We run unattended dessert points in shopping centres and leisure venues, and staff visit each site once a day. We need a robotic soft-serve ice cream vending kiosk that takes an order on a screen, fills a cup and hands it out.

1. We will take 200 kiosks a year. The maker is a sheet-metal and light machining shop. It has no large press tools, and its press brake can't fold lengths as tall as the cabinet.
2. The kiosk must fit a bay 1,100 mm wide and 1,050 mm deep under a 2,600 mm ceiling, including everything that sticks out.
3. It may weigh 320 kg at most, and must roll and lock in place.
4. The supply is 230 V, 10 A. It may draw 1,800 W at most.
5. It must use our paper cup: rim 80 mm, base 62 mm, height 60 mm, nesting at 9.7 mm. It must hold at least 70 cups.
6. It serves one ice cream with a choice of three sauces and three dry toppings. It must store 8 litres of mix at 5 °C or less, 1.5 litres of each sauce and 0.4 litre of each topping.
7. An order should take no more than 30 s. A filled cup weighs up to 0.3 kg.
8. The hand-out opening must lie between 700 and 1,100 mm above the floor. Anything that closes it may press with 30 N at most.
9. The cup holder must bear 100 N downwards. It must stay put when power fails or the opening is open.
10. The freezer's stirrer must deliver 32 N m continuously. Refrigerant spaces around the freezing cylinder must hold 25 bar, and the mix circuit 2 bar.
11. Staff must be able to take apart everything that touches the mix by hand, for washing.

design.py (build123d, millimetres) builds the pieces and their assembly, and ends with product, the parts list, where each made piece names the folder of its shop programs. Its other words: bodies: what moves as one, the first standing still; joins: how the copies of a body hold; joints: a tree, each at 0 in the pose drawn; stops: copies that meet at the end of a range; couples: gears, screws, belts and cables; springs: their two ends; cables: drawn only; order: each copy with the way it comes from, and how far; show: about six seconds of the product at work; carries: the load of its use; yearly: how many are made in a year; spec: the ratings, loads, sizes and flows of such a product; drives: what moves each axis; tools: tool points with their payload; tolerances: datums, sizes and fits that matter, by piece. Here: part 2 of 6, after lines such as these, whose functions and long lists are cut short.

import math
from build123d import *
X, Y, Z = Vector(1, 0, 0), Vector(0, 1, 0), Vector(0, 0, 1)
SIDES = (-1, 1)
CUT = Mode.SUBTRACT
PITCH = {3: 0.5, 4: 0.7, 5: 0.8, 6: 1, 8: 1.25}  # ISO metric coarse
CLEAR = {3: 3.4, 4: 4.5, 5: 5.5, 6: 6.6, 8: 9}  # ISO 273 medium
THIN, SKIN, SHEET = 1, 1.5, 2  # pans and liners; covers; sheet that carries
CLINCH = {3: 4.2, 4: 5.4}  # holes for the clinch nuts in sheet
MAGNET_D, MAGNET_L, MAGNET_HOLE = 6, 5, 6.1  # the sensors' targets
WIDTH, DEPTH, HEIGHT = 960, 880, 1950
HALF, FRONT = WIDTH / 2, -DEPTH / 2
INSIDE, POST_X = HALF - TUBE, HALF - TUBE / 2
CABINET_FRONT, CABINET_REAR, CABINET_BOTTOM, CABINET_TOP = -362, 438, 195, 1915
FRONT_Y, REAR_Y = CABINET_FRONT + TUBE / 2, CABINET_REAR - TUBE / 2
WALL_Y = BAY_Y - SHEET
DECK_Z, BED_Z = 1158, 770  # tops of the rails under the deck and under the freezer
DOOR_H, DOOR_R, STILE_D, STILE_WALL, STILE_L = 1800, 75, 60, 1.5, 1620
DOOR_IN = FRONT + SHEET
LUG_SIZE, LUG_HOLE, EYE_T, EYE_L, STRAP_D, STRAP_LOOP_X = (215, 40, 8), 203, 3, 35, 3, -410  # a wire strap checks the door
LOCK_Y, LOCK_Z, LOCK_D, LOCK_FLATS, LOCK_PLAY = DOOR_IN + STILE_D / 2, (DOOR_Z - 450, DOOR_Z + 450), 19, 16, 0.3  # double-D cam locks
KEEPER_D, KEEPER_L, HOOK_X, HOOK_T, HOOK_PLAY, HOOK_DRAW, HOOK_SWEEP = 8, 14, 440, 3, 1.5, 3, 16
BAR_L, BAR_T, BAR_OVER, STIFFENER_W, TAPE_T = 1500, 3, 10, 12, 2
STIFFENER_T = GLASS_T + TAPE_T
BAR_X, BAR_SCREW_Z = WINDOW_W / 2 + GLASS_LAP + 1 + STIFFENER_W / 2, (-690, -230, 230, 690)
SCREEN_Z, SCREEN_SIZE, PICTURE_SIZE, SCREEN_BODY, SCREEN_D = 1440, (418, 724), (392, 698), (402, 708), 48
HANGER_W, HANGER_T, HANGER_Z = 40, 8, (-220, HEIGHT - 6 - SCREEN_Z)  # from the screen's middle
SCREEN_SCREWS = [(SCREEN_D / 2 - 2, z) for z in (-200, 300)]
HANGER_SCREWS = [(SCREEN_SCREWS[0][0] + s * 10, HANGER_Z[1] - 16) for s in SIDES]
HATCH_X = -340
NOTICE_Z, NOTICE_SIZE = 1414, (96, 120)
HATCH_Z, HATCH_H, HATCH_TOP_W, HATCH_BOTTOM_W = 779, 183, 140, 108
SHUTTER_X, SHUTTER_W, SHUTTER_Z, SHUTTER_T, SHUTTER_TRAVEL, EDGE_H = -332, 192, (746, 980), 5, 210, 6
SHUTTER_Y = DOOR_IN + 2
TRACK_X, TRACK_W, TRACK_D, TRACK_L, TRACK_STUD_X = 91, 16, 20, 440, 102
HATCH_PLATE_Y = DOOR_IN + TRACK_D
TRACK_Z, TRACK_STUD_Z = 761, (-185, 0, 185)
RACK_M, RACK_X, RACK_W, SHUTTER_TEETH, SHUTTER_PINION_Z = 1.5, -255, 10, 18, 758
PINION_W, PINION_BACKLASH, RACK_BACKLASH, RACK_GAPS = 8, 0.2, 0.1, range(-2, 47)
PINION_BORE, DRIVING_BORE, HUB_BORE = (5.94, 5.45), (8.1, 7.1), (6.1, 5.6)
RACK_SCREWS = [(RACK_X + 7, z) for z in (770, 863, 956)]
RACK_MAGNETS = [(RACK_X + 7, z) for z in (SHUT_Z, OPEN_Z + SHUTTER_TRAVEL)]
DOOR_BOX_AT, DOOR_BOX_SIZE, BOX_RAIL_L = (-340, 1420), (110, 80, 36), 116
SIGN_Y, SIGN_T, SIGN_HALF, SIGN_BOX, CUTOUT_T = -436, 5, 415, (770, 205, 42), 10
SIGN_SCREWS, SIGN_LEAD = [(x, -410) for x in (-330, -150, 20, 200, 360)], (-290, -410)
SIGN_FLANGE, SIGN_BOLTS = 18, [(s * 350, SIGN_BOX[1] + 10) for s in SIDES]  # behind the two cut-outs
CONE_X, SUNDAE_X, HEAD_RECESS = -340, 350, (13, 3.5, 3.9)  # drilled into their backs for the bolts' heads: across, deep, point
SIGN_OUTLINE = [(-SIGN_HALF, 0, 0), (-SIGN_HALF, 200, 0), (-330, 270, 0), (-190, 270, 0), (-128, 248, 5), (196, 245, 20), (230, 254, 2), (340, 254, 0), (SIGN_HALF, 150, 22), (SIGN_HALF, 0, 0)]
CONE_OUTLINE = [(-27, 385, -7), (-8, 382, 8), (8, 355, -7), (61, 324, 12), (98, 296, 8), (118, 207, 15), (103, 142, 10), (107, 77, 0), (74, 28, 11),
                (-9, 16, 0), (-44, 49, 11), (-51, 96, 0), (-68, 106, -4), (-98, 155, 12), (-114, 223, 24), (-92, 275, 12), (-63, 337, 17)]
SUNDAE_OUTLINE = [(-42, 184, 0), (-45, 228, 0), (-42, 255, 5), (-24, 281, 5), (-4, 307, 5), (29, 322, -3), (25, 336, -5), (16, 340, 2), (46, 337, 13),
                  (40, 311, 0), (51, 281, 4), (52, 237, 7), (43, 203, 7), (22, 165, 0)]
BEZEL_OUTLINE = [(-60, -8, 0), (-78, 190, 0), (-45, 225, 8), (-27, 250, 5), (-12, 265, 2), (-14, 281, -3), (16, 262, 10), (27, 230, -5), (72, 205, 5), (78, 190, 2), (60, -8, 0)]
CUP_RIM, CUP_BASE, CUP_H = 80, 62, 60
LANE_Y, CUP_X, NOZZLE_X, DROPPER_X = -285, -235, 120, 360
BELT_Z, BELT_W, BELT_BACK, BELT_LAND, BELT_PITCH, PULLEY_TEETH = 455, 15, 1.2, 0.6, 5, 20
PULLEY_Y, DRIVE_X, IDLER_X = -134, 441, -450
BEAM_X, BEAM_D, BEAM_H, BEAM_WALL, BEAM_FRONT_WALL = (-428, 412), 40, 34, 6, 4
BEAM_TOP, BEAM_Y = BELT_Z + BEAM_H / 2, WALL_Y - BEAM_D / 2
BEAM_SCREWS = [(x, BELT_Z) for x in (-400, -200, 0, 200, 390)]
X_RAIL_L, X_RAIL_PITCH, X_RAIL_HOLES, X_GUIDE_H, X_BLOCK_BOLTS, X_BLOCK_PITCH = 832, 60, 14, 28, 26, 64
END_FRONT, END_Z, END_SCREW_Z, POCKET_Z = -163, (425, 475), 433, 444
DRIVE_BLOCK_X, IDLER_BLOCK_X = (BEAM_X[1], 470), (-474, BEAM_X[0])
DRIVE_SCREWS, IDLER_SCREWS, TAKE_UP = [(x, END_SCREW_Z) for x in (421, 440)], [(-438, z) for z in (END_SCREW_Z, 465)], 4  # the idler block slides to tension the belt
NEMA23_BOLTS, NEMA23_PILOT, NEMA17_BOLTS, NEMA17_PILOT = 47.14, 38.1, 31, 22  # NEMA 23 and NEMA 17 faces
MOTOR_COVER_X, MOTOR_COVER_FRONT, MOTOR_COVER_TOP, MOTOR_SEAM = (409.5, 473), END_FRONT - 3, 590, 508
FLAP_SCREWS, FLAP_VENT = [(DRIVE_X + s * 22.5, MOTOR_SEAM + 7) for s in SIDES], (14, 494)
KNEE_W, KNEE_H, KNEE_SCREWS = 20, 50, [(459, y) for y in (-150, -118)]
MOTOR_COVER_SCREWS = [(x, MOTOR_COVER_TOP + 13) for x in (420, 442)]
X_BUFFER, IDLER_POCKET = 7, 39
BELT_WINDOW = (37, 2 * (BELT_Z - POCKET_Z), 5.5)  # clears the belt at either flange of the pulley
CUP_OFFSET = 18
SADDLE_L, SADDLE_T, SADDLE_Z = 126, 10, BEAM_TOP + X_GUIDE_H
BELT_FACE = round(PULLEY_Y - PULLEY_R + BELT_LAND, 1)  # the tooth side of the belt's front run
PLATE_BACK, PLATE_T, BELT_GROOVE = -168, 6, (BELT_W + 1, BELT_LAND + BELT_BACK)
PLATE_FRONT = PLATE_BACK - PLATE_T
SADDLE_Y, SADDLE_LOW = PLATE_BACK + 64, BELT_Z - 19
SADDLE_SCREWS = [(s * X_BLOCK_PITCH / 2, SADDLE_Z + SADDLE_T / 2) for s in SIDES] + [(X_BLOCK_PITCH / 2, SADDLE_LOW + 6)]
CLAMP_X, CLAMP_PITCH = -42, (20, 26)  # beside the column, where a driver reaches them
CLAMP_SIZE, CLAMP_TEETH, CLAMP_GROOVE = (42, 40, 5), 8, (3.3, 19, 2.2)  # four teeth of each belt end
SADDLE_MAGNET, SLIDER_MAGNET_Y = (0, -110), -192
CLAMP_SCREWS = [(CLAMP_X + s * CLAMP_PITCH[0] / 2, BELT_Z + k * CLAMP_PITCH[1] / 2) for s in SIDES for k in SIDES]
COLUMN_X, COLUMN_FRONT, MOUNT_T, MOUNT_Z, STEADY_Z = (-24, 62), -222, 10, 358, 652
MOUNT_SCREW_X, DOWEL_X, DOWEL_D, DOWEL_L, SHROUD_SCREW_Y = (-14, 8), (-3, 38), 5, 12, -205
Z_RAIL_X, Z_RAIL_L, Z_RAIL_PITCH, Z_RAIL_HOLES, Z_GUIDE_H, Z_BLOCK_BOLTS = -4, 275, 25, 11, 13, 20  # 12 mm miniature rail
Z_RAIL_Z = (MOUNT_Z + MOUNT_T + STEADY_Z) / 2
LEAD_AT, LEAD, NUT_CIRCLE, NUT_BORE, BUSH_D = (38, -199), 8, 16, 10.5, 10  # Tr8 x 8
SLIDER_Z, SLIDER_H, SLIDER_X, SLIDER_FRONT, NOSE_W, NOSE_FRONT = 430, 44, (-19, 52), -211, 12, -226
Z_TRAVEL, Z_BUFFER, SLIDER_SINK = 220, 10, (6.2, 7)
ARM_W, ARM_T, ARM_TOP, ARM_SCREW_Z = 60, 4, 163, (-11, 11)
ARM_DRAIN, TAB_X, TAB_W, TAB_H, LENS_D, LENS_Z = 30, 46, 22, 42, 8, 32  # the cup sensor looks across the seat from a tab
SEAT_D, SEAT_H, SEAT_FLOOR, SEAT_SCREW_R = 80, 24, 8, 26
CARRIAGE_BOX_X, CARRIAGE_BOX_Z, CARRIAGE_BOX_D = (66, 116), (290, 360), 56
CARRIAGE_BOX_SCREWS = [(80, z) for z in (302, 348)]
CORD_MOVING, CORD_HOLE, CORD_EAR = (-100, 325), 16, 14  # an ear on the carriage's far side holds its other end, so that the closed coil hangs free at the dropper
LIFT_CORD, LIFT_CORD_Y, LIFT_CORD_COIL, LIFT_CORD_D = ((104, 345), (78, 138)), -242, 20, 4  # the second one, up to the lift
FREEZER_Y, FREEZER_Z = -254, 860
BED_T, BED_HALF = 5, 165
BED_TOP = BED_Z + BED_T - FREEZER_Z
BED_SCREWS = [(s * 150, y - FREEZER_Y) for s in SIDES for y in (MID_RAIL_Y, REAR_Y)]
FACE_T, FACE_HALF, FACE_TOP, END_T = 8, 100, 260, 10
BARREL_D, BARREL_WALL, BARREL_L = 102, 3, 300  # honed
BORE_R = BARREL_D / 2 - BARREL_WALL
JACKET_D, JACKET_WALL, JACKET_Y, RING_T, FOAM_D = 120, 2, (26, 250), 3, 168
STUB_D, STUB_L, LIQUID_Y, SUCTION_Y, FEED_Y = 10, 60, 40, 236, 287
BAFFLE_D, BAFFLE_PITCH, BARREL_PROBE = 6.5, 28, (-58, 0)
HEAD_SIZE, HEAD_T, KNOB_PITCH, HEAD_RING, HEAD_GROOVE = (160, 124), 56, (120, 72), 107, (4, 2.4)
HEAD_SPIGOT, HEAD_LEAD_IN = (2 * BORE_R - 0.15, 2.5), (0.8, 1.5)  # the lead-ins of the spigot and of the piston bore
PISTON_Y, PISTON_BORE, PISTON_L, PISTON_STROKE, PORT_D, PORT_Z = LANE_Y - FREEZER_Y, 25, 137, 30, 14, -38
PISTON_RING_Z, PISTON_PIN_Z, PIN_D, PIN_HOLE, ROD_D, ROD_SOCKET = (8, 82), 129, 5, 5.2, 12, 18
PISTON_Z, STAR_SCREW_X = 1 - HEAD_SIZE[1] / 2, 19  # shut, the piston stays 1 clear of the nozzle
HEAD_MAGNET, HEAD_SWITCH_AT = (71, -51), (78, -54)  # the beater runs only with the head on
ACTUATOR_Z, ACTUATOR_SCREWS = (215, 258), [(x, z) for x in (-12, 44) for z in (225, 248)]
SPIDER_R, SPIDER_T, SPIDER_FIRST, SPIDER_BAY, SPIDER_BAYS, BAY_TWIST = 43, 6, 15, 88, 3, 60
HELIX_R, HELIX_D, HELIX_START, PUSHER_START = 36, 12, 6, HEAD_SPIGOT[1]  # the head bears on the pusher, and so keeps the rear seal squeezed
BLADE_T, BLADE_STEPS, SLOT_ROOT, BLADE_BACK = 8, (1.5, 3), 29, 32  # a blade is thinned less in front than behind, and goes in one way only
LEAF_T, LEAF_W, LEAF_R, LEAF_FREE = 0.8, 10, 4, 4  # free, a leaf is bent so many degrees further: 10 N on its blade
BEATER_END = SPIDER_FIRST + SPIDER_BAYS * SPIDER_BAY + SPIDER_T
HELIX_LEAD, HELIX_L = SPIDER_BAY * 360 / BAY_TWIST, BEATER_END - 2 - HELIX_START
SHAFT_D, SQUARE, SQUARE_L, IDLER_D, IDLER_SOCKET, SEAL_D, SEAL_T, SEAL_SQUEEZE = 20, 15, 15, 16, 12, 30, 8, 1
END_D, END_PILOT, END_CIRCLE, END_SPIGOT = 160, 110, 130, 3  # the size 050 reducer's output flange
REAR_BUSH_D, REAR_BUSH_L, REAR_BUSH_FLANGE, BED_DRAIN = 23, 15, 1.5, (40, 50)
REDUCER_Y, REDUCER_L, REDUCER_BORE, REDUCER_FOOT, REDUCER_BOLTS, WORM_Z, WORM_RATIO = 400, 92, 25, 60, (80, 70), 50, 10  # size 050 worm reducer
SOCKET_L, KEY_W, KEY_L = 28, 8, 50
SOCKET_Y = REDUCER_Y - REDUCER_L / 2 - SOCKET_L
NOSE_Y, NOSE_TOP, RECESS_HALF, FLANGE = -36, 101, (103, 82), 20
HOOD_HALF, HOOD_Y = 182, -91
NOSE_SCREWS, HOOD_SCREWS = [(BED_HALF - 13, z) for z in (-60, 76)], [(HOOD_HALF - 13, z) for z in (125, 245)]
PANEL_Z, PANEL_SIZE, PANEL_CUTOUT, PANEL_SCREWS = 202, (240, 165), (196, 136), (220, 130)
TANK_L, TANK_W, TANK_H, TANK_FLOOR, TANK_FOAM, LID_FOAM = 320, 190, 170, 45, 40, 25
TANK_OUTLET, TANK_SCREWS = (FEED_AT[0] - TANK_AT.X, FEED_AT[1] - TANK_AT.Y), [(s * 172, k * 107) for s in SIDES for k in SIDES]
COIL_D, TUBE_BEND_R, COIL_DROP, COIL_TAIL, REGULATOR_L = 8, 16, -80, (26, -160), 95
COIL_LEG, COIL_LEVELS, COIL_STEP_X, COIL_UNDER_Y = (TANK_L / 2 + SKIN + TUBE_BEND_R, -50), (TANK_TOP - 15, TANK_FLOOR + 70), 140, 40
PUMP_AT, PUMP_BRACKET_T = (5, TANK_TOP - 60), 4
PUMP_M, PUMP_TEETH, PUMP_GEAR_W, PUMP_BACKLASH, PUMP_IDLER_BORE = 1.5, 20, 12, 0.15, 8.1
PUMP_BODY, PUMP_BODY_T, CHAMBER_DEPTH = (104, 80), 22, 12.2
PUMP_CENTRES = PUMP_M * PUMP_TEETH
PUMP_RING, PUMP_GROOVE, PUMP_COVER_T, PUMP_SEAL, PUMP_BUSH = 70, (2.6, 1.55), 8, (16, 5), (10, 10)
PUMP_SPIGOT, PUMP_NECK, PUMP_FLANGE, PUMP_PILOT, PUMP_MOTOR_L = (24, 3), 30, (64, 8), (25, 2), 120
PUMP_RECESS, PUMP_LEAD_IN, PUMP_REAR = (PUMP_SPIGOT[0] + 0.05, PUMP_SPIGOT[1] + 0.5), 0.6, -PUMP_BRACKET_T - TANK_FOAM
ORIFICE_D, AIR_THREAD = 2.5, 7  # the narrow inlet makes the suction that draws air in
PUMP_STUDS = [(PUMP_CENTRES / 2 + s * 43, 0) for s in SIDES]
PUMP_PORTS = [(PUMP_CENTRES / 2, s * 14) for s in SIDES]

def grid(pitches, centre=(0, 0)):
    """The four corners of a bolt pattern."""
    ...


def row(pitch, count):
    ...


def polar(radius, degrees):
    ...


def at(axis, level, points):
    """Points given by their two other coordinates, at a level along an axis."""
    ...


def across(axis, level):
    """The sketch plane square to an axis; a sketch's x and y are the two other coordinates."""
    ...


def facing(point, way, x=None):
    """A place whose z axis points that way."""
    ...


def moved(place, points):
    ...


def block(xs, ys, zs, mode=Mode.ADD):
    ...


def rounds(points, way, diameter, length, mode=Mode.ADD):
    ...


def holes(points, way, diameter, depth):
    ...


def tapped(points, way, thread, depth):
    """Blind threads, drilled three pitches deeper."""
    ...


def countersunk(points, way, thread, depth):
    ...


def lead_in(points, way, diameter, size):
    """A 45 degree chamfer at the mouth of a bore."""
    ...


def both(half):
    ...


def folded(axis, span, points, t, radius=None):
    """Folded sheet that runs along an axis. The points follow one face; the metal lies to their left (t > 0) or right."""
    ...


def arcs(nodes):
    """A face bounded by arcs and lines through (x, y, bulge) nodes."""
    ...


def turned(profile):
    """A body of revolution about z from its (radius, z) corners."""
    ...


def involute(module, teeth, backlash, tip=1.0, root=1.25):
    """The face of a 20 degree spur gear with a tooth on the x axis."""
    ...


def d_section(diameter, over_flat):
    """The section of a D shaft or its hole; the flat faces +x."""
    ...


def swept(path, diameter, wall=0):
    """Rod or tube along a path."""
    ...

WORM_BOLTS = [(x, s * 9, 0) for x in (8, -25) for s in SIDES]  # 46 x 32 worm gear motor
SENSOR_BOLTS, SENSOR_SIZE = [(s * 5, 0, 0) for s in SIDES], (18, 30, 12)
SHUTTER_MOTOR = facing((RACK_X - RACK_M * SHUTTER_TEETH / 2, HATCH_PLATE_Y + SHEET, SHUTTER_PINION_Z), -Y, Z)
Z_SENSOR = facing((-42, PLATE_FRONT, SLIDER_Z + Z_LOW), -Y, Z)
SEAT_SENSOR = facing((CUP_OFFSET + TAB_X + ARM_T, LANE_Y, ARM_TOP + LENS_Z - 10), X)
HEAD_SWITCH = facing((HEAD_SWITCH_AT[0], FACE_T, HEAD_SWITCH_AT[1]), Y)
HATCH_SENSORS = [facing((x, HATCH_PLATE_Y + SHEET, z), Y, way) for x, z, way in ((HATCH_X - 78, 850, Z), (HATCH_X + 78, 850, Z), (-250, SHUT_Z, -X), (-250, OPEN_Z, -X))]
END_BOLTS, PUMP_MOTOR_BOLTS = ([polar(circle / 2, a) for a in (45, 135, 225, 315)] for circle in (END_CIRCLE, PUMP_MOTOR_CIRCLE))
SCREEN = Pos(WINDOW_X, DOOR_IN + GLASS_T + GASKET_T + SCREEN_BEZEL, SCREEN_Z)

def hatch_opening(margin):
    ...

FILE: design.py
def make_bottom_cap():
    """The rim round the door's end, with the two large corners; drawn as it lies on top."""
    leg = (STILE_L - DOOR_H) / 2
    with BuildPart() as cap:
        folded(Y, both(STILE_D / 2), [(HALF, leg), (HALF, 0), (-HALF, 0), (-HALF, leg)], SHEET, DOOR_R - SHEET)
    return cap.part


def make_top_cap():
    with BuildPart() as cap:
        add(make_bottom_cap())
        holes([(x, y - LOCK_Y, 0) for x, y in SIGN_SCREWS], -Z, CLEAR[4], SHEET)
        holes([(SIGN_LEAD[0], SIGN_LEAD[1] - LOCK_Y, 0)], -Z, 12, SHEET)
    return cap.part


def make_door_back():
    """Its two legs meet the stiles' ends, so that the seal bears all round."""
    with BuildPart() as back:
        with BuildSketch(across(Y, 0)):
            with Locations((0, -DOOR_H / 2)):
                RectangleRounded(WIDTH - 2 * SHEET, DOOR_H - 2 * SHEET, DOOR_R - SHEET)
            Rectangle(WIDTH, DOOR_H - STILE_L, mode=Mode.INTERSECT)
            with Locations((0, 5 - DOOR_R)):
                RectangleRounded(2 * INSIDE, DOOR_R, 5, align=(Align.CENTER, Align.MAX), mode=CUT)
        extrude(amount=SHEET, dir=-Y)
    return back.part


def make_lock_hook():
    """The spiral on its nose draws the door 2 mm into the seal, with 1 N m at the key or less."""
    reach, over = FRONT_Y - LOCK_Y + KEEPER_D / 2 + LOCK_PLAY, KEEPER_D / 2 + HOOK_PLAY
    ramp = [polar(reach + HOOK_DRAW * part, -HOOK_SWEEP * part) for part in (0, 0.5, 1)]
    back = [polar(reach + HOOK_DRAW + 4, -HOOK_SWEEP), (reach + 11, 0), (reach + 8, 18)]
    with BuildPart() as hook:
        with BuildSketch():
            with BuildLine():
                Polyline(back[-1], (0, 11), (0, -11), (30, -11), (40, over), (reach, over), ramp[0])
                ThreePointArc(*ramp)
                Line(ramp[-1], back[0])
                ThreePointArc(*back)
            make_face()
            Circle(11)
            Rectangle(8.2, 8.2, mode=CUT)
        extrude(amount=HOOK_T)
    return hook.part


def make_window_stiffener():
    """Stiffens the door face beside the window; it is as thick as the glass with its tape."""
    with BuildPart() as stiffener:
        block(both(STIFFENER_W / 2), (0, STIFFENER_T), both(BAR_L / 2))
        holes([(0, STIFFENER_T, z) for z in BAR_SCREW_Z], -Y, 4, STIFFENER_T)
    return stiffener.part


def make_box_rail():
    """An offcut of the same flat bar; it carries the door's junction box."""
    with BuildPart() as rail:
        block(both(STIFFENER_W / 2), (0, STIFFENER_T), both(BOX_RAIL_L / 2))
        holes([(0, STIFFENER_T, z - DOOR_BOX_AT[1]) for x, z in DOOR_BOX_SCREWS], -Y, 4, STIFFENER_T)
    return rail.part


def make_glazing_bar():
    with BuildPart() as bar:
        block((-STIFFENER_W / 2 - BAR_OVER, STIFFENER_W / 2), (0, BAR_T), both(BAR_L / 2))
        holes([(0, 0, z) for z in BAR_SCREW_Z], Y, CLEAR[4], BAR_T)
    return bar.part


def make_screen_hanger():
    """Clear and edge-on behind the bezel, it hangs the screen from the door's steel; the glass carries nothing."""
    with BuildPart() as hanger:
        block(both(HANGER_T / 2), [SCREEN_SCREWS[0][0] + s * HANGER_W / 2 for s in SIDES], HANGER_Z)
        holes(at(X, -HANGER_T / 2, SCREEN_SCREWS), X, CLEAR[5], HANGER_T)
        holes(at(X, -HANGER_T / 2, HANGER_SCREWS), X, CLEAR[6], HANGER_T)
    return hanger.part


def make_hanger_lug():
    width, t = LUG_SIZE[1:]
    front, top = DOOR_IN - SCREEN.position.Y, HEIGHT - SHEET - SCREEN_Z
    with BuildPart() as lug:
        block(both(t / 2), (front, front + STILE_D - SHEET), (top - width, top))
        holes(at(X, -t / 2, HANGER_SCREWS), X, 6, t)
    return lug.part


def make_hatch_bezel():
    with BuildPart() as bezel:
        with BuildSketch(across(Y, 0)):
            add(arcs(BEZEL_OUTLINE))
            add(hatch_opening(0), mode=CUT)
        extrude(amount=3, dir=-Y)
    return bezel.part


def make_spoon_notice():
    with BuildPart() as notice:
        with BuildSketch(across(Y, 0)):
            RectangleRounded(*NOTICE_SIZE, 3)
        extrude(amount=1, dir=-Y)
    return notice.part


def make_shutter_track():
    groove, y = SHUTTER_W / 2 - TRACK_X + 0.5, SHUTTER_Y - DOOR_IN
    with BuildPart() as track:
        block((0, TRACK_W), (0, TRACK_D), both(TRACK_L / 2))
        block((0, groove), (y - 0.3, y + SHUTTER_T + 0.3), both(TRACK_L / 2), CUT)
        holes([(TRACK_STUD_X - TRACK_X, 0, z) for z in TRACK_STUD_Z], Y, 6.2, TRACK_D)
    return track.part


def make_hatch_plate():
    """Carries the shutter's motor and sensors. Its flanges stop the shutter, and its sill catches drips."""
    low, high = SHUTTER_Z[0] - SHUTTER_TRAVEL - SHEET, SHUTTER_Z[1] + EDGE_H + SHEET
    back, half, sill = HATCH_PLATE_Y + SHEET, HATCH_TOP_W / 2 + 2, HATCH_Z - 2
    with BuildPart() as plate:
        folded(X, (SHUTTER_X - TRACK_X + 1, SHUTTER_X + TRACK_X - 1), [(SHUTTER_Y, low), (back, low), (back, high), (SHUTTER_Y, high)], SHEET)
        block([SHUTTER_X + s * (TRACK_X + TRACK_W + 2) for s in SIDES], (HATCH_PLATE_Y, back), (low + 6, high - 6))
        block((HATCH_X - half, HATCH_X + half), (HATCH_PLATE_Y, back), (sill - 6, HATCH_Z + HATCH_H + 4), CUT)
        folded(X, (HATCH_X - half + 3, HATCH_X + 50), [(HATCH_PLATE_Y, sill - 6), (HATCH_PLATE_Y, sill), (back + 36, sill)], -SHEET)
        block((HATCH_X + 53, HATCH_X + half), (HATCH_PLATE_Y, back), (sill - 6, sill))
        holes([(SHUTTER_X + s * TRACK_STUD_X, back, TRACK_Z + z) for s in SIDES for z in TRACK_STUD_Z], -Y, CLEAR[4], SHEET)
        holes(moved(SHUTTER_MOTOR, WORM_BOLTS), -Y, CLEAR[3], SHEET)
        holes([SHUTTER_MOTOR.position], -Y, 10.5, SHEET)
        holes([p for place in HATCH_SENSORS for p in moved(place, SENSOR_BOLTS)], -Y, CLINCH[3], SHEET)
    return plate.part


def make_shutter():
    with BuildPart() as shutter:
        block([SHUTTER_X + s * SHUTTER_W / 2 for s in SIDES], (0, SHUTTER_T), SHUTTER_Z)
        countersunk(at(Y, 0, RACK_SCREWS), Y, 3, SHUTTER_T)
    return shutter.part


def make_shutter_rack():
    pitch, slope = math.pi * RACK_M, math.tan(math.radians(20))
    gaps = [SHUTTER_PINION_Z + (k + 0.5) * pitch for k in RACK_GAPS]
    flank = [(RACK_X + deep, pitch / 4 + RACK_BACKLASH / 2 - deep * slope) for deep in (-RACK_M, 1.25 * RACK_M)]
    with BuildPart() as rack:
        block((RACK_X - RACK_M, RACK_X + 12.5), (0, RACK_W), SHUTTER_Z)
        with BuildSketch(across(Y, 0)):
            with Locations(*[(0, z) for z in gaps]):
                Polygon(*[(x, -w) for x, w in flank], *flank[::-1], align=None)
        extrude(amount=RACK_W, dir=Y, mode=CUT)
        holes(at(Y, 0, RACK_SCREWS), Y, 3, RACK_W)
        holes(at(Y, 0, RACK_MAGNETS), Y, MAGNET_HOLE, MAGNET_L + 0.1)
    return rack.part


def make_shutter_pinion():
    with BuildPart() as pinion:
        extrude(involute(RACK_M, SHUTTER_TEETH, PINION_BACKLASH), PINION_W, dir=Z)
        extrude(d_section(*PINION_BORE), PINION_W, mode=CUT)
    return pinion.part


def make_sign_box():
    """The face is bonded to three flanges with an elastic adhesive, and two bolts in slots carry it."""
    half, top, back = SIGN_BOX[0] / 2, SIGN_BOX[1], SIGN_BOX[2]
    side = [(half + SIGN_FLANGE, SHEET), (half, SHEET), (half, back)]
    with BuildPart() as box:
        folded(X, both(half - 5), [(0, 0), (back, 0), (back, top), (SHEET, top), (SHEET, top + SIGN_FLANGE)], SHEET)
        folded(Z, (5, top - 5), side + [(-x, y) for x, y in side[::-1]], SHEET)
        with BuildSketch(across(Y, 0)), Locations(*SIGN_BOLTS):
            SlotCenterToCenter(3, CLEAR[4])
        extrude(amount=SHEET, dir=Y, mode=CUT)
        holes([(x, y - SIGN_Y - SIGN_T, 0) for x, y in SIGN_SCREWS], Z, CLINCH[4], SHEET)
        holes([(SIGN_LEAD[0], SIGN_LEAD[1] - SIGN_Y - SIGN_T, 0)], Z, 16, SHEET)
    return box.part


def cut_out(nodes, thickness):
    with BuildPart() as shape:
        extrude(across(Y, 0) * arcs(nodes), thickness, dir=-Y)
    return shape.part


def make_sign_face():
    with BuildPart() as face:
        add(cut_out(SIGN_OUTLINE, SIGN_T))
        holes(at(Y, -SIGN_T, SIGN_BOLTS), Y, CLEAR[4], SIGN_T)
    return face.part


def sign_figure(outline, x, bolt):
    """A cut-out on the sign's face; it hides one bolt."""
    d, depth, point = HEAD_RECESS
    with BuildPart() as figure:
        add(cut_out(outline, CUTOUT_T))
        add(facing((bolt[0] - x, 0, bolt[1]), -Y) * make_revolved([(0, 0), (d / 2, 0), (d / 2, depth), (0, depth + point)]), mode=CUT)
    return figure.part


def make_sign_cone():
    return sign_figure(CONE_OUTLINE, CONE_X, SIGN_BOLTS[0])


def make_sign_sundae():
    return sign_figure(SUNDAE_OUTLINE, SUNDAE_X, SIGN_BOLTS[1])


# ---- X axis
def beam_section():
    """y, z about the beam's middle; the belt comes back through the hollow."""
    with BuildSketch() as section:
        Rectangle(BEAM_D, BEAM_H)
        chamfer(section.vertices().group_by(Axis.X)[0], 1.5)
        with Locations(((BEAM_FRONT_WALL - BEAM_WALL) / 2, 0)):
            Rectangle(BEAM_D - BEAM_FRONT_WALL - BEAM_WALL, BEAM_H - 2 * BEAM_WALL, mode=CUT)
    return section.sketch


def make_x_beam():
    middle = sum(BEAM_X) / 2
    with BuildPart() as beam:
        extrude(across(X, 0) * beam_section(), (BEAM_X[1] - BEAM_X[0]) / 2, both=True)
        holes([(x, 0, BEAM_H / 2) for x in row(X_RAIL_PITCH, X_RAIL_HOLES)], -Z, 4, BEAM_WALL)
        holes([(x - middle, BEAM_D / 2, 0) for x, z in BEAM_SCREWS], -Y, 5, BEAM_WALL)
    return beam.part


def make_drive_block():
    with BuildPart() as housing:
        block(DRIVE_BLOCK_X, (END_FRONT, WALL_Y), END_Z)
        holes([(DRIVE_X, PULLEY_Y, END_Z[1])], -Z, NEMA23_PILOT + 0.1, END_Z[1] - POCKET_Z)
        with BuildSketch(across(X, DRIVE_BLOCK_X[0])):  # the belt's window
            with Locations((PULLEY_Y, BELT_Z)):
                RectangleRounded(*BELT_WINDOW)
        extrude(amount=DRIVE_X - DRIVE_BLOCK_X[0], mode=CUT)
        tapped(at(Z, END_Z[1], grid((NEMA23_BOLTS, NEMA23_BOLTS), (DRIVE_X, PULLEY_Y))), -Z, 4, 8)
        tapped(at(Y, WALL_Y, DRIVE_SCREWS), -Y, 5, 12)
        tapped(at(Z, END_Z[0], KNEE_SCREWS), Z, 4, 9)
    return housing.part


def make_drive_knee():
    """Props the drive block from the wall."""
    right, top = DRIVE_BLOCK_X[1], END_Z[0]
    with BuildPart() as knee:
        folded(Y, (END_FRONT + 3, WALL_Y), [(right - KNEE_W, top), (right, top), (right, top - KNEE_H)], -SHEET)
        with BuildSketch(across(X, right)):
            Polygon((END_FRONT + 3, top - 14), (END_FRONT + 3, top - KNEE_H), (WALL_Y - 8, top - KNEE_H), align=None)
        extrude(amount=-SHEET, mode=CUT)
        holes(at(Z, top, KNEE_SCREWS), -Z, CLEAR[4], SHEET)
    return knee.part


def make_idler_block():
    with BuildPart() as housing:
        block(IDLER_BLOCK_X, (END_FRONT, WALL_Y), END_Z)
        with BuildSketch(across(Z, POCKET_Z)):
            with Locations((IDLER_X + 20, PULLEY_Y)):
                SlotCenterToCenter(40, IDLER_POCKET)
        extrude(amount=END_Z[1] - POCKET_Z, mode=CUT)
        holes([(IDLER_X, PULLEY_Y, POCKET_Z)], -Z, 6, POCKET_Z - END_Z[0])
        tapped(at(Y, WALL_Y, IDLER_SCREWS[:1]), -Y, 5, 12)
        holes(at(Y, WALL_Y, IDLER_SCREWS[1:]), -Y, 5, WALL_Y - PULLEY_Y)  # through, into the pocket
    return housing.part


def make_motor_cover():
    (left, right), front, top = MOTOR_COVER_X, MOTOR_COVER_FRONT, MOTOR_COVER_TOP
    with BuildPart() as cover:
        folded(X, (left + 4, right), [(front, MOTOR_SEAM), (front, top), (WALL_Y - SKIN, top), (WALL_Y - SKIN, top + FLANGE)], -SKIN)
        folded(Z, (MOTOR_SEAM, top - 4), [(right, front), (left, front), (left, WALL_Y - 1)], -SKIN)
        block((left, left + SKIN), (front + 7, WALL_Y - 1), (END_Z[1] + 1, MOTOR_SEAM))
        holes(at(Y, WALL_Y, MOTOR_COVER_SCREWS), -Y, CLINCH[3], SKIN)
        holes(at(Y, front, FLAP_SCREWS), Y, CLEAR[3], SKIN)
    return cover.part


def make_motor_flap():
    (left, right), (vent, vent_z) = MOTOR_COVER_X, FLAP_VENT
    with BuildPart() as flap:
        block((left + 3.5, right), (0, SKIN), (END_Z[1] + 1, MOTOR_SEAM + 14))
        holes(at(Y, 0, FLAP_SCREWS), Y, CLINCH[3], SKIN)
        holes([(DRIVE_X, 0, vent_z)], Y, vent, SKIN)
    return flap.part


# ---- Carriage and lift
GUIDE_BOLTS = [p for s in SIDES for p in grid((X_BLOCK_BOLTS, X_BLOCK_BOLTS), (s * X_BLOCK_PITCH / 2, BEAM_Y))]
Z_RAIL_BOLTS = [(Z_RAIL_X, Z_RAIL_Z + z) for z in row(Z_RAIL_PITCH, Z_RAIL_HOLES)]
MOUNT_SCREWS, DOWELS = ([(x, z + MOUNT_T / 2) for z in (MOUNT_Z, STEADY_Z) for x in places] for places in (MOUNT_SCREW_X, DOWEL_X))
NUT_BOLTS = [(LEAD_AT[0] + x, LEAD_AT[1] + y) for x, y in (polar(NUT_CIRCLE / 2, a) for a in (45, 135, 225, 315))]
SEAT_SCREWS = [(CUP_OFFSET + x, LANE_Y + y) for x, y in (polar(SEAT_SCREW_R, a) for a in (45, 135, 270))]


def make_saddle():
    """An angle in one piece: it lies on the guide blocks, and its upright leg carries the column and the belt."""
    top = SADDLE_Z + SADDLE_T
    with BuildPart() as saddle:
        with BuildSketch(across(X, 0)):
            Polygon((PLATE_BACK, SADDLE_LOW), (BELT_FACE, SADDLE_LOW), (BELT_FACE, SADDLE_Z), (SADDLE_Y, SADDLE_Z), (SADDLE_Y, top), (PLATE_BACK, top), align=None)
        extrude(amount=SADDLE_L / 2, both=True)
        block(both(SADDLE_L / 2), (BELT_FACE - BELT_GROOVE[1], BELT_FACE), [BELT_Z + s * BELT_GROOVE[0] / 2 for s in SIDES], CUT)
        holes(at(Z, top, GUIDE_BOLTS), -Z, CLEAR[4], SADDLE_T)
        holes(at(Z, top, [SADDLE_MAGNET]), -Z, MAGNET_HOLE, MAGNET_L)
        holes(at(Y, PLATE_BACK, CLAMP_SCREWS), Y, CLEAR[4], BELT_FACE - PLATE_BACK)
        tapped(at(Y, PLATE_BACK, SADDLE_SCREWS), Y, 4, 12)
    return saddle.part

def make_belt_clamp():
    (width, height, t), (groove, length, depth) = CLAMP_SIZE, CLAMP_GROOVE
    with BuildPart() as clamp:
        block(both(width / 2), (0, t), both(height / 2))
        with BuildSketch(across(Y, 0)), GridLocations(BELT_PITCH, 1, CLAMP_TEETH, 1):
            SlotOverall(length, groove, rotation=90)
        extrude(amount=depth, dir=Y, mode=CUT)
        holes(at(Y, 0, grid(CLAMP_PITCH)), Y, 4, t)
    return clamp.part


def make_carriage_plate():
    left, right, lobe = -SADDLE_L / 2, COLUMN_X[1], CARRIAGE_BOX_X[1] + 2
    low, shoulder, top = CARRIAGE_BOX_Z[0] - 2, SADDLE_Z + SADDLE_T + 2, STEADY_Z + MOUNT_T + 2
    (ear_left, ear_right), (ear_low, ear_top) = ((middle - CORD_EAR, middle + CORD_EAR) for middle in CORD_MOVING)
    with BuildPart() as plate:
        with BuildSketch(across(Y, 0)) as outline:
            Polygon((COLUMN_X[0], 345), (right, 345), (right, low), (lobe, low), (lobe, 490), (right, shoulder), (right, top), (COLUMN_X[0], top),
                    (COLUMN_X[0], shoulder), (left, shoulder), (left, 380), (ear_left, ear_top), (ear_left, ear_low), (ear_right, ear_low), align=None)
            fillet(outline.vertices(), 3)
        extrude(amount=PLATE_T, dir=-Y)
        holes(at(Y, 0, SADDLE_SCREWS + CLAMP_SCREWS + MOUNT_SCREWS + CARRIAGE_BOX_SCREWS), -Y, CLEAR[4], PLATE_T)
        holes(at(Y, 0, Z_RAIL_BOLTS + [(p.X, p.Z) for p in moved(Z_SENSOR, SENSOR_BOLTS)]), -Y, 3, PLATE_T)
        holes(at(Y, 0, [CORD_MOVING]), -Y, CORD_HOLE, PLATE_T)
        holes(at(Y, 0, DOWELS), -Y, DOWEL_D, PLATE_T)
    return plate.part


def column_block():
    block(COLUMN_X, (COLUMN_FRONT, PLATE_FRONT), (0, MOUNT_T))
    tapped([(x, PLATE_FRONT, MOUNT_T / 2) for x in MOUNT_SCREW_X], -Y, 4, 12)
    holes([(x, PLATE_FRONT, MOUNT_T / 2) for x in DOWEL_X], -Y, DOWEL_D, DOWEL_L - PLATE_T + 2)
    for x, way in zip(COLUMN_X, (X, -X)):
        tapped([(x, SHROUD_SCREW_Y, MOUNT_T / 2)], way, 3, 7)


def make_z_motor_mount():
    with BuildPart() as mount:
        column_block()
        holes(at(Z, 0, [LEAD_AT]), Z, NEMA17_PILOT + 0.5, MOUNT_T)
        holes(at(Z, 0, grid((NEMA17_BOLTS, NEMA17_BOLTS), LEAD_AT)), Z, CLEAR[3], MOUNT_T)
    return mount.part


def make_z_steady():
    with BuildPart() as steady:
        column_block()
        holes(at(Z, 0, [LEAD_AT]), Z, BUSH_D, MOUNT_T)
        lead_in(at(Z, MOUNT_T, [LEAD_AT]), -Z, BUSH_D, 0.5)
    return steady.part


def make_slider():
    back = PLATE_FRONT - Z_GUIDE_H
    bolts = grid((Z_BLOCK_BOLTS, Z_BLOCK_BOLTS), (Z_RAIL_X, 0))
    with BuildPart() as slider:
        with BuildSketch(across(Z, -SLIDER_H / 2)):
            left, right = CUP_OFFSET - NOSE_W / 2, CUP_OFFSET + NOSE_W / 2
            Polygon((SLIDER_X[0], back), (SLIDER_X[0], SLIDER_FRONT), (left, SLIDER_FRONT), (left, NOSE_FRONT), (right, NOSE_FRONT),
                    (right, SLIDER_FRONT), (SLIDER_X[1], SLIDER_FRONT), (SLIDER_X[1], back), align=None)
        extrude(amount=SLIDER_H, dir=Z)
        holes(at(Z, SLIDER_H / 2, [LEAD_AT]), -Z, NUT_BORE, SLIDER_H)
        tapped(at(Z, SLIDER_H / 2, NUT_BOLTS), -Z, 3, 8)
        holes(at(Y, SLIDER_FRONT, bolts), Y, CLEAR[3], back - SLIDER_FRONT)
        holes(at(Y, SLIDER_FRONT, bolts), Y, *SLIDER_SINK)
        tapped([(CUP_OFFSET, NOSE_FRONT, z) for z in ARM_SCREW_Z], Y, 4, 11)
        holes([(SLIDER_X[0], SLIDER_MAGNET_Y, 0)], X, MAGNET_HOLE, MAGNET_L)
    return slider.part


def make_shroud():
    left, right = COLUMN_X
    with BuildPart() as shroud:
        folded(Z, (MOUNT_Z - 52, STEADY_Z + MOUNT_T + 2), [(left, PLATE_FRONT - 0.5), (left, COLUMN_FRONT - SKIN), (right, COLUMN_FRONT - SKIN), (right, PLATE_FRONT - 0.5)], -SKIN)
        with BuildSketch(across(Y, COLUMN_FRONT)):  # the slider's nose runs here
            with Locations((CUP_OFFSET, Z_RAIL_Z)):
                RectangleRounded(NOSE_W + 3, Z_TRAVEL + SLIDER_H + 8, 3)
        extrude(amount=2 * SKIN, dir=-Y, mode=CUT)
        for x, way in zip(COLUMN_X, (-X, X)):
            holes([(x, SHROUD_SCREW_Y, z + MOUNT_T / 2) for z in (MOUNT_Z, STEADY_Z)], way, CLEAR[3], SKIN)
    return shroud.part


def make_cup_arm():
    tab = CUP_OFFSET + TAB_X
    with BuildPart() as arm:
        folded(X, [CUP_OFFSET + s * ARM_W / 2 for s in SIDES], [(NOSE_FRONT, -SLIDER_H / 2), (NOSE_FRONT, ARM_TOP), (LANE_Y - 42, ARM_TOP)], ARM_T)
        folded(Y, [LANE_Y + s * TAB_W / 2 for s in SIDES], [(CUP_OFFSET, ARM_TOP), (tab, ARM_TOP), (tab, ARM_TOP + TAB_H)], -ARM_T)
        block((CUP_OFFSET, LIFT_CORD[1][0] + 8), (NOSE_FRONT - ARM_T, NOSE_FRONT), [LIFT_CORD[1][1] + s * 9 for s in SIDES])  # holds the coiled cord
        holes([(CUP_OFFSET, NOSE_FRONT, z) for z in ARM_SCREW_Z], -Y, CLEAR[4], ARM_T)
        holes(at(Z, ARM_TOP, SEAT_SCREWS), -Z, CLEAR[4], ARM_T)
        holes([(CUP_OFFSET, LANE_Y, ARM_TOP)], -Z, ARM_DRAIN, ARM_T)  # drips fall through the seat into the pan
        holes(moved(SEAT_SENSOR, SENSOR_BOLTS), -X, 3, ARM_T)
        holes([(tab, LANE_Y, ARM_TOP + LENS_Z)], X, LENS_D, ARM_T)
    return arm.part


SEAT_OUTSIDE = [(SEAT_D / 2 - 1, SEAT_H), (SEAT_D / 2, SEAT_H - 1), (SEAT_D / 2, 0)]
SEAT_INSIDE = [(CUP_BASE / 2 + 4.5, SEAT_H), (CUP_BASE / 2 + 0.5, SEAT_FLOOR), (20, SEAT_FLOOR), (20, 0)]


def make_cup_seat():
    with BuildPart() as seat:
        turned(SEAT_OUTSIDE[::-1] + SEAT_INSIDE)
        holes([(x - CUP_OFFSET, y - LANE_Y, 0) for x, y in SEAT_SCREWS], Z, 4, SEAT_H)
    return seat.part


# ---- Freezer
REDUCER_FEET = grid(REDUCER_BOLTS, (0, REDUCER_Y))


def make_freezer_bed():
    outer, inner = RECESS_HALF
    edge = [(BED_HALF, CABINET_REAR - 2 - FREEZER_Y), (BED_HALF, NOSE_Y), (outer, NOSE_Y), (inner, -1)]
    with BuildPart() as bed:
        with BuildSketch():
            Polygon(*edge[::-1], *[(-x, y) for x, y in edge], align=None)
        extrude(amount=BED_T, dir=-Z)
        holes(at(Z, 0, BED_SCREWS), -Z, CLEAR[6], BED_T)
        holes(at(Z, 0, REDUCER_FEET), -Z, CLEAR[8], BED_T)
        with BuildSketch(), Locations((0, BARREL_L + 2 * END_T)):  # drains the end plate and the rear seal into the tray
            RectangleRounded(*BED_DRAIN, 10)
        extrude(amount=-BED_T, mode=CUT)
    return bed.part


def make_front_plate():
    with BuildPart() as plate:
        block(both(FACE_HALF), (0, FACE_T), (BED_TOP, FACE_TOP))
        holes([(0, 0, 0)], Y, BARREL_D + 0.2, FACE_T)
        holes(at(Y, 0, grid(KNOB_PITCH)), Y, 8, FACE_T)
        holes(at(Y, 0, ACTUATOR_SCREWS), Y, CLEAR[4], FACE_T)
        holes(moved(HEAD_SWITCH, SENSOR_BOLTS), -Y, 3, FACE_T)
    return plate.part


END_FRONT_SIDE = [(BORE_R - 0.55, -END_SPIGOT), (BORE_R - 0.05, 0.5 - END_SPIGOT), (BORE_R - 0.05, 0)]
END_REAR_SIDE = [(END_PILOT / 2 - 0.82, END_T + END_SPIGOT), (END_PILOT / 2 - 0.02, END_T + END_SPIGOT - 0.8), (END_PILOT / 2 - 0.02, END_T)]
END_BORE = [(REAR_BUSH_D / 2 + 0.8, -END_SPIGOT), (REAR_BUSH_D / 2, 0.8 - END_SPIGOT), (REAR_BUSH_D / 2, END_T + END_SPIGOT)]


def make_end_plate():
    """Its spigot in the barrel, the beater's rear bush and the reducer's pilot share one axis."""
    with BuildPart() as plate:
        turned([*END_FRONT_SIDE, (END_D / 2, 0), (END_D / 2, END_T), *END_REAR_SIDE[::-1], *END_BORE[::-1]])
        holes(at(Z, 0, END_BOLTS), Z, CLEAR[8], END_T)
    return plate.part


def pipe(diameter, wall, length):
    with BuildPart() as tube:
        with BuildSketch():
            Circle(diameter / 2)
            Circle(diameter / 2 - wall, mode=CUT)
        extrude(amount=length)
    return tube.part


def make_barrel():
    with BuildPart() as barrel:
        add(pipe(BARREL_D, BARREL_WALL, BARREL_L))
        holes([(0, 0, FEED_Y)], -Y, STUB_D + 0.2, BARREL_D)
    return barrel.part


def make_jacket():  # the evaporator
    with BuildPart() as jacket:
        add(pipe(JACKET_D, JACKET_WALL, JACKET_Y[1] - JACKET_Y[0]))
        holes([(0, 0, y - JACKET_Y[0]) for y in (LIQUID_Y, SUCTION_Y)], -Y, STUB_D + 0.2, JACKET_D)
    return jacket.part


def make_jacket_ring():
    return pipe(JACKET_D, (JACKET_D - BARREL_D - 0.2) / 2, RING_T)


BAFFLE_R, BAFFLE_L = (BARREL_D + BAFFLE_D) / 2, SUCTION_Y - LIQUID_Y


def make_jacket_baffle():
    """Winds the refrigerant seven times round the barrel, fast enough to carry its oil along."""
    with BuildPart() as wire:
        with BuildLine() as path:
            Helix(BAFFLE_PITCH, BAFFLE_L, BAFFLE_R)
        add(swept(path.wire(), BAFFLE_D))
    return wire.part


def make_stub():
    return pipe(STUB_D, 1, STUB_L)


def make_reducer_riser():
    with BuildPart() as riser:
        block(both(55), both(12.5), (0, -REDUCER_FOOT - BED_TOP))
        holes([(s * REDUCER_BOLTS[0] / 2, 0, 0) for s in SIDES], Z, CLEAR[8], -REDUCER_FOOT - BED_TOP)
    return riser.part


JOURNAL_R, DRIVE_SHAFT_L, DRIVE_THREAD_L, KEY_DEPTH, KEY_AT = REDUCER_BORE / 2 - 0.02, SOCKET_L + REDUCER_L - 0.5, 18, 4, SOCKET_L + REDUCER_L / 2
DRIVE_HEAD = [(17, 0), (18, 1), (18, SOCKET_L)]
DRIVE_JOURNAL = [(JOURNAL_R - 1, DRIVE_SHAFT_L), (JOURNAL_R, DRIVE_SHAFT_L - 1), (JOURNAL_R, SOCKET_L)]
SOCKET_DEPTH, SOCKET_DRILLED, SOCKET_PILOT, SOCKET_LEAD_IN = SQUARE_L + 1, SQUARE_L + 7, SQUARE + 0.5, 3


def make_drive_shaft():
    with BuildPart() as shaft:
        turned([(0, 0), *DRIVE_HEAD, *DRIVE_JOURNAL[::-1], (0, DRIVE_SHAFT_L)])
        holes([(0, 0, 0)], Z, SOCKET_PILOT, SOCKET_DRILLED)
        lead_in([(0, 0, 0)], Z, SOCKET_PILOT, SOCKET_LEAD_IN)
        block(both(SQUARE / 2), both(SQUARE / 2), (0, SOCKET_DEPTH), CUT)
        tapped([(0, 0, DRIVE_SHAFT_L)], -Z, 8, DRIVE_THREAD_L)
        with BuildSketch(across(X, REDUCER_BORE / 2 - KEY_DEPTH)):  # DIN 6885 keyway, 8 wide
            with Locations((0, KEY_AT)):
                SlotOverall(KEY_L, KEY_W, rotation=90)
        extrude(amount=KEY_DEPTH, mode=CUT)
    return shaft.part


def make_shaft_washer():
    return pipe(36, (36 - CLEAR[8]) / 2, 4)


SHAFT_R, SHAFT_Z, SQUARE_Z, SQUARE_FLATS = SHAFT_D / 2 - 0.02, (BEATER_END - SPIDER_T - 3, SOCKET_Y + SQUARE_L), SOCKET_Y - 1, SQUARE - 0.2
COLLAR_END = BARREL_L - END_SPIGOT - REAR_BUSH_FLANGE - SEAL_T + SEAL_SQUEEZE  # the seal rides on the shaft behind this collar, and comes out with the beater
SHAFT_FRONT = [(SHAFT_R, SHAFT_Z[0]), (SHAFT_R, BEATER_END), (15, BEATER_END), (15, COLLAR_END)]
SHAFT_REAR = [(8.5, SHAFT_Z[1]), (9.5, SHAFT_Z[1] - 1), (9.5, SQUARE_Z), (SHAFT_R, SQUARE_Z - 1), (SHAFT_R, COLLAR_END)]


def make_beater_shaft():
    with BuildPart() as shaft:
        turned([(0, SHAFT_Z[0]), *SHAFT_FRONT, *SHAFT_REAR[::-1], (0, SHAFT_Z[1])])
        with BuildSketch(across(Z, SQUARE_Z)):
            Circle(SHAFT_D)
            Rectangle(SQUARE_FLATS, SQUARE_FLATS, mode=CUT)
        extrude(amount=SHAFT_Z[1] - SQUARE_Z, mode=CUT)
    return shaft.part


def spider(bore):
    with BuildPart() as disc:
        with BuildSketch():
            Circle(SPIDER_R)
            Circle(bore / 2, mode=CUT)
            with PolarLocations(HELIX_R - HELIX_D / 2 - 0.05, 3):  # for the helical rods
                Rectangle(16, 16.2, align=(Align.MIN, Align.CENTER), mode=CUT)
            for angle, step in zip((90, 30), BLADE_STEPS):  # for the blades' front and rear ends
                with PolarLocations(SLOT_ROOT, 3, start_angle=angle), Locations((0, step / 2)):
                    Rectangle(16, BLADE_T - step + 0.3, align=(Align.MIN, Align.CENTER), mode=CUT)
        extrude(amount=SPIDER_T)
    return disc.part


def make_beater_ring():
    return spider(44)


def make_beater_disc():
    return spider(SHAFT_D + 0.2)


def make_beater_helix():
    with BuildPart() as rod:
        with BuildLine() as path:
            Helix(HELIX_LEAD, HELIX_L, HELIX_R)
        add(swept(path.wire(), HELIX_D))
    return rod.part


BLADE_EDGE, BLADE_L, BLADE_NOTCH = BORE_R - 0.17, SPIDER_BAY + SPIDER_T, SPIDER_T + 0.2  # the leading corner lies on the bore
BLADE_SECTION = [(BLADE_BACK, -BLADE_T / 2), (BLADE_EDGE - 6, -BLADE_T / 2), (BLADE_EDGE, BLADE_T / 2 - 0.5), (BLADE_EDGE, BLADE_T / 2), (BLADE_BACK, BLADE_T / 2)]
BLADE_ENDS = (0, BLADE_NOTCH), (BLADE_L - BLADE_NOTCH, BLADE_L)


def make_scraper_blade():
    with BuildPart() as blade:
        with BuildSketch():
            Polygon(*BLADE_SECTION, align=None)
        extrude(amount=BLADE_L)
        for ends, step in zip(BLADE_ENDS, BLADE_STEPS):
            block((0, BORE_R), (-BLADE_T, step - BLADE_T / 2), ends, CUT)
    return blade.part


def make_blade_spring():
    """A leaf whose tongues lie in the slots under the blade; its middle presses the blade on the bore."""
    with BuildPart() as leaf:
        folded(Y, (BLADE_T / 2 - LEAF_W, BLADE_T / 2), [(SLOT_ROOT, 0.5), (BLADE_BACK - LEAF_T, BLADE_L / 2), (SLOT_ROOT, BLADE_L - 0.5)], -LEAF_T, LEAF_R)
        for ends, step in zip(BLADE_ENDS, BLADE_STEPS):
            block((0, BORE_R), (-LEAF_W, step - BLADE_T / 2), ends, CUT)
    return leaf.part


def make_end_pusher():
    """Drives the soft serve to the port, and is the beater's front bush."""
    with BuildPart() as pusher:
        with BuildSketch():
            Circle(BORE_R - 1)
            with PolarLocations(44, 3, start_angle=55):
                Circle(22, mode=CUT)
            with PolarLocations(HELIX_R - HELIX_D / 2 - 1, 3, start_angle=-6):
                RectangleRounded(28, 19.5, 3.5, align=(Align.MIN, Align.CENTER), mode=CUT)
            Circle(IDLER_D / 2 + 0.1, mode=CUT)
        extrude(amount=SPIDER_FIRST - PUSHER_START)
    return pusher.part


IDLER_Z = (-IDLER_SOCKET, SHAFT_Z[0] - 1)
IDLER_TIPS = [[(IDLER_D / 2 - 1, z), (IDLER_D / 2, z - s)] for z, s in zip(IDLER_Z, SIDES)]


def make_idler_rod():
    """The beater's front axle. It is bonded into the head, and the beater's shaft stands behind its tip."""
    with BuildPart() as rod:
        turned([(0, IDLER_Z[0]), *IDLER_TIPS[0], *IDLER_TIPS[1][::-1], (0, IDLER_Z[1])])
    return rod.part


def make_head():
    half, (spigot, proud) = HEAD_SIZE[1] / 2, HEAD_SPIGOT
    with BuildPart() as head:
        with BuildSketch(across(Y, 0)):
            RectangleRounded(*HEAD_SIZE, 12)
        extrude(amount=HEAD_T, dir=-Y)
        rounds([(0, 0, 0)], Y, spigot, proud)  # centres the head, and the beater's front axle with it
        chamfer(head.edges().group_by(Axis.Y)[-1], HEAD_LEAD_IN[0])
        with BuildSketch(across(Y, 0)):  # groove for the 104 x 3 O-ring
            Circle((HEAD_RING + HEAD_GROOVE[0]) / 2)
            Circle((HEAD_RING - HEAD_GROOVE[0]) / 2, mode=CUT)
        extrude(amount=HEAD_GROOVE[1], dir=-Y, mode=CUT)
        holes(at(Y, 0, grid(KNOB_PITCH)), -Y, CLEAR[8], HEAD_T)
        holes([(0, PISTON_Y, half)], -Z, PISTON_BORE, 2 * half)
        lead_in([(0, PISTON_Y, half)], -Z, PISTON_BORE, HEAD_LEAD_IN[1])
        holes([(0, proud, PORT_Z)], -Y, PORT_D, proud - PISTON_Y)  # its edge, which an O-ring passes, is rounded off in polishing
        holes([(0, proud, 0)], -Y, IDLER_D + 0.1, proud + IDLER_SOCKET)
        holes(at(Y, 0, [HEAD_MAGNET]), -Y, MAGNET_HOLE, MAGNET_L)
        tapped([(s * STAR_SCREW_X, PISTON_Y, -half) for s in SIDES], Z, 3, 9)
    return head.part


PISTON_D, PISTON_GROOVE = PISTON_BORE - 0.1, (21, 3.2)  # for 21 x 2.5 O-rings


def make_piston():
    r, root, half = PISTON_D / 2, PISTON_GROOVE[0] / 2, PISTON_GROOVE[1] / 2
    grooves = [p for z in PISTON_RING_Z for p in ((r, z - half), (root, z - half), (root, z + half), (r, z + half))]
    with BuildPart() as piston:
        turned([(0, 0), (r - 1, 0), (r, 1), *grooves, (r, PISTON_L - 1), (r - 1, PISTON_L), (0, PISTON_L)])
        holes([(0, 0, PISTON_L)], -Z, ROD_D + 0.5, ROD_SOCKET + 0.5)
        holes([(0, -PISTON_BORE, PISTON_PIN_Z)], Y, PIN_HOLE, 2 * PISTON_BORE)
    return piston.part


def make_star_nozzle():
    with BuildPart() as nozzle:
        with BuildSketch():
            SlotOverall(52, 32)
            Polygon(*[polar(6 if k % 2 else 10.5, 30 * k + 30) for k in range(12)], align=None, mode=CUT)
        extrude(amount=3, dir=-Z)
        holes([(s * STAR_SCREW_X, 0, 0) for s in SIDES], -Z, CLEAR[3], 3)
    return nozzle.part


def make_cheek():
    """The right one; turned over it is the left."""
    wall, (outer, inner) = WALL_Y - FREEZER_Y, RECESS_HALF
    with BuildPart() as cheek:
        folded(Z, both((NOSE_TOP - BED_TOP) / 2), [(BED_HALF - FLANGE, wall), (BED_HALF, wall), (BED_HALF, NOSE_Y), (outer, NOSE_Y), (inner, -2)], -SKIN)
        holes([(x, wall, z - (NOSE_TOP + BED_TOP) / 2) for x, z in NOSE_SCREWS], -Y, CLINCH[3], SKIN)
    return cheek.part


def make_hood():
    wall, low, top = WALL_Y - FREEZER_Y, NOSE_TOP + 1, DECK_Z - FREEZER_Z
    side = [(HOOD_HALF - FLANGE, wall), (HOOD_HALF, wall), (HOOD_HALF, HOOD_Y)]
    with BuildPart() as hood:
        folded(Z, (low + 4, top), side + [(-x, y) for x, y in side[::-1]], -SKIN)
        folded(X, both(HOOD_HALF - 4), [(HOOD_Y, low + 10), (HOOD_Y, low), (-2, low)], SKIN)
        with BuildSketch(across(Z, low)):  # the piston rises through this
            with Locations((0, PISTON_Y + 20)):
                SlotCenterToCenter(40, 32, rotation=90)
        extrude(amount=SKIN, mode=CUT)
        block(both(PANEL_CUTOUT[0] / 2), (HOOD_Y, HOOD_Y + SKIN), [PANEL_Z + s * PANEL_CUTOUT[1] / 2 for s in SIDES], CUT)
        holes(at(Y, HOOD_Y, grid(PANEL_SCREWS, (0, PANEL_Z))), Y, CLINCH[3], SKIN)
        holes([(s * x, wall, z) for s in SIDES for x, z in HOOD_SCREWS], -Y, CLINCH[3], SKIN)
    return hood.part


# ---- Mix pump
def pump_outline():
    with BuildSketch() as outline:
        with Locations((PUMP_CENTRES / 2, 0)):
            SlotOverall(*PUMP_BODY)
    return outline.sketch


def pump_chamber():
    with BuildSketch() as chamber:
        with Locations((0, 0), (PUMP_CENTRES, 0)):
            Circle(PUMP_M * (PUMP_TEETH + 2) / 2 + 0.1)
        with Locations((PUMP_CENTRES / 2, 0)):
            SlotCenterToCenter(PUMP_PORTS[1][1] - PUMP_PORTS[0][1], 11, rotation=90)
    return chamber.sketch


def make_pump_bracket():
    """A pad on the tank's wall, for the pump's two studs."""
    with BuildPart() as bracket:
        extrude(pump_outline(), -PUMP_BRACKET_T)
        holes([(0, 0, 0)], -Z, PUMP_SPIGOT[0] + 0.2, PUMP_BRACKET_T)
    return bracket.part


PUMP_SHOULDER, SEAL_FLOOR = -PUMP_BRACKET_T - SKIN, PUMP_SPIGOT[1] - PUMP_SEAL[1]
PUMP_HUB_OUTSIDE = [(PUMP_SPIGOT[0] / 2 - 0.6, PUMP_SPIGOT[1]), (PUMP_SPIGOT[0] / 2, PUMP_SPIGOT[1] - 0.6), (PUMP_SPIGOT[0] / 2, PUMP_SHOULDER), (PUMP_NECK / 2, PUMP_SHOULDER),
                    (PUMP_NECK / 2, PUMP_REAR + PUMP_FLANGE[1]), (PUMP_FLANGE[0] / 2, PUMP_REAR + PUMP_FLANGE[1]), (PUMP_FLANGE[0] / 2, PUMP_REAR)]
PUMP_SEAL_SEAT = [(PUMP_SEAL[0] / 2 + 0.6, PUMP_SPIGOT[1]), (PUMP_SEAL[0] / 2, PUMP_SPIGOT[1] - 0.6), (PUMP_SEAL[0] / 2, SEAL_FLOOR),
                  (PUMP_BUSH[0] / 2 + 0.4, SEAL_FLOOR), (PUMP_BUSH[0] / 2, SEAL_FLOOR - 0.4)]
PUMP_MOTOR_SEAT = [(PUMP_PILOT[0] / 2 + 0.55, PUMP_REAR), (PUMP_PILOT[0] / 2 + 0.05, PUMP_REAR + 0.5), (PUMP_PILOT[0] / 2 + 0.05, PUMP_REAR + PUMP_PILOT[1] + 0.5)]


def make_pump_hub():
    """Welded through the tank's wall and its foam, it centres the motor behind, and the bush, the seal and the pump in front."""
    with BuildPart() as hub:
        turned([*PUMP_HUB_OUTSIDE, *PUMP_MOTOR_SEAT, (PUMP_BUSH[0] / 2, PUMP_MOTOR_SEAT[-1][1]), *PUMP_SEAL_SEAT[::-1]])
        holes(at(Z, PUMP_REAR, PUMP_MOTOR_BOLTS), Z, 4, PUMP_FLANGE[1])
    return hub.part


AIR_AT = (PUMP_CENTRES / 2, PUMP_BODY[1] / 2, PUMP_BODY_T - CHAMBER_DEPTH / 2)


def make_pump_body():
    with BuildPart() as body:
        extrude(pump_outline(), PUMP_BODY_T)
        extrude(Pos(0, 0, PUMP_BODY_T) * pump_chamber(), -CHAMBER_DEPTH, mode=CUT)
        with BuildSketch(across(Z, PUMP_BODY_T)), Locations((PUMP_CENTRES / 2, 0)):  # groove for the 68 x 2 O-ring
            Circle((PUMP_RING + PUMP_GROOVE[0]) / 2)
            Circle((PUMP_RING - PUMP_GROOVE[0]) / 2, mode=CUT)
        extrude(amount=-PUMP_GROOVE[1], mode=CUT)
        holes([(0, 0, 0)], Z, 8.2, PUMP_BODY_T)
        holes([(0, 0, 0)], Z, *PUMP_RECESS)
        lead_in([(0, 0, 0)], Z, PUMP_RECESS[0], PUMP_LEAD_IN)
        holes([(PUMP_CENTRES, 0, 0)], Z, 8, PUMP_BODY_T)
        holes(at(Z, 0, PUMP_STUDS), Z, 8.2, PUMP_BODY_T)
        holes([AIR_AT], -Y, 5, AIR_THREAD)  # air is drawn in here
        holes([AIR_AT], -Y, 5 - PITCH[5], AIR_AT[1] - PUMP_PORTS[1][1])
    return body.part


def make_pump_cover():
    with BuildPart() as cover:
        extrude(pump_outline(), PUMP_COVER_T)
        holes(at(Z, 0, PUMP_STUDS), Z, CLEAR[6], PUMP_COVER_T)
        for port, diameter in zip(PUMP_PORTS, (STUB_D + 0.2, ORIFICE_D)):
            holes(at(Z, 0, [port]), Z, diameter, PUMP_COVER_T)
    return cover.part


def make_driving_gear():
    with BuildPart() as gear:
        extrude(involute(PUMP_M, PUMP_TEETH, PUMP_BACKLASH), PUMP_GEAR_W, dir=Z)
        extrude(d_section(*DRIVING_BORE), PUMP_GEAR_W, mode=CUT)
    return gear.part


def make_driven_gear():
    with BuildPart() as gear:
        extrude(involute(PUMP_M, PUMP_TEETH, PUMP_BACKLASH), PUMP_GEAR_W, dir=Z)
        holes([(0, 0, 0)], Z, PUMP_IDLER_BORE, PUMP_GEAR_W)
    return gear.part


# ---- Tank
# The coil goes twice round the walls, passes under the floor, and follows the feed tube down to the barrel.
COIL_X, COIL_Y, COIL_Z, TRACE_X = COIL_LEG[0], TANK_W / 2 + SKIN + COIL_D / 2, TANK_FLOOR - SKIN - COIL_D / 2, TANK_OUTLET[0] - (STUB_D + COIL_D) / 2
COIL_LOOP = [COIL_LEG, (COIL_X, COIL_Y), (-COIL_X, COIL_Y), (-COIL_X, -COIL_Y), (COIL_STEP_X, -COIL_Y)]
COIL_PATH = [(*COIL_LEG, COIL_DROP), *[(*p, COIL_LEVELS[0]) for p in COIL_LOOP], *[(*p, COIL_LEVELS[1]) for p in [*COIL_LOOP[:0:-1], (COIL_X, COIL_UNDER_Y)]],
             (COIL_X, COIL_UNDER_Y, COIL_Z), (TRACE_X, COIL_UNDER_Y, COIL_Z), (TRACE_X, TANK_OUTLET[1], COIL_Z),
             (TRACE_X, TANK_OUTLET[1], COIL_TAIL[1]), (TRACE_X, TANK_OUTLET[1] + COIL_TAIL[0], COIL_TAIL[1])]
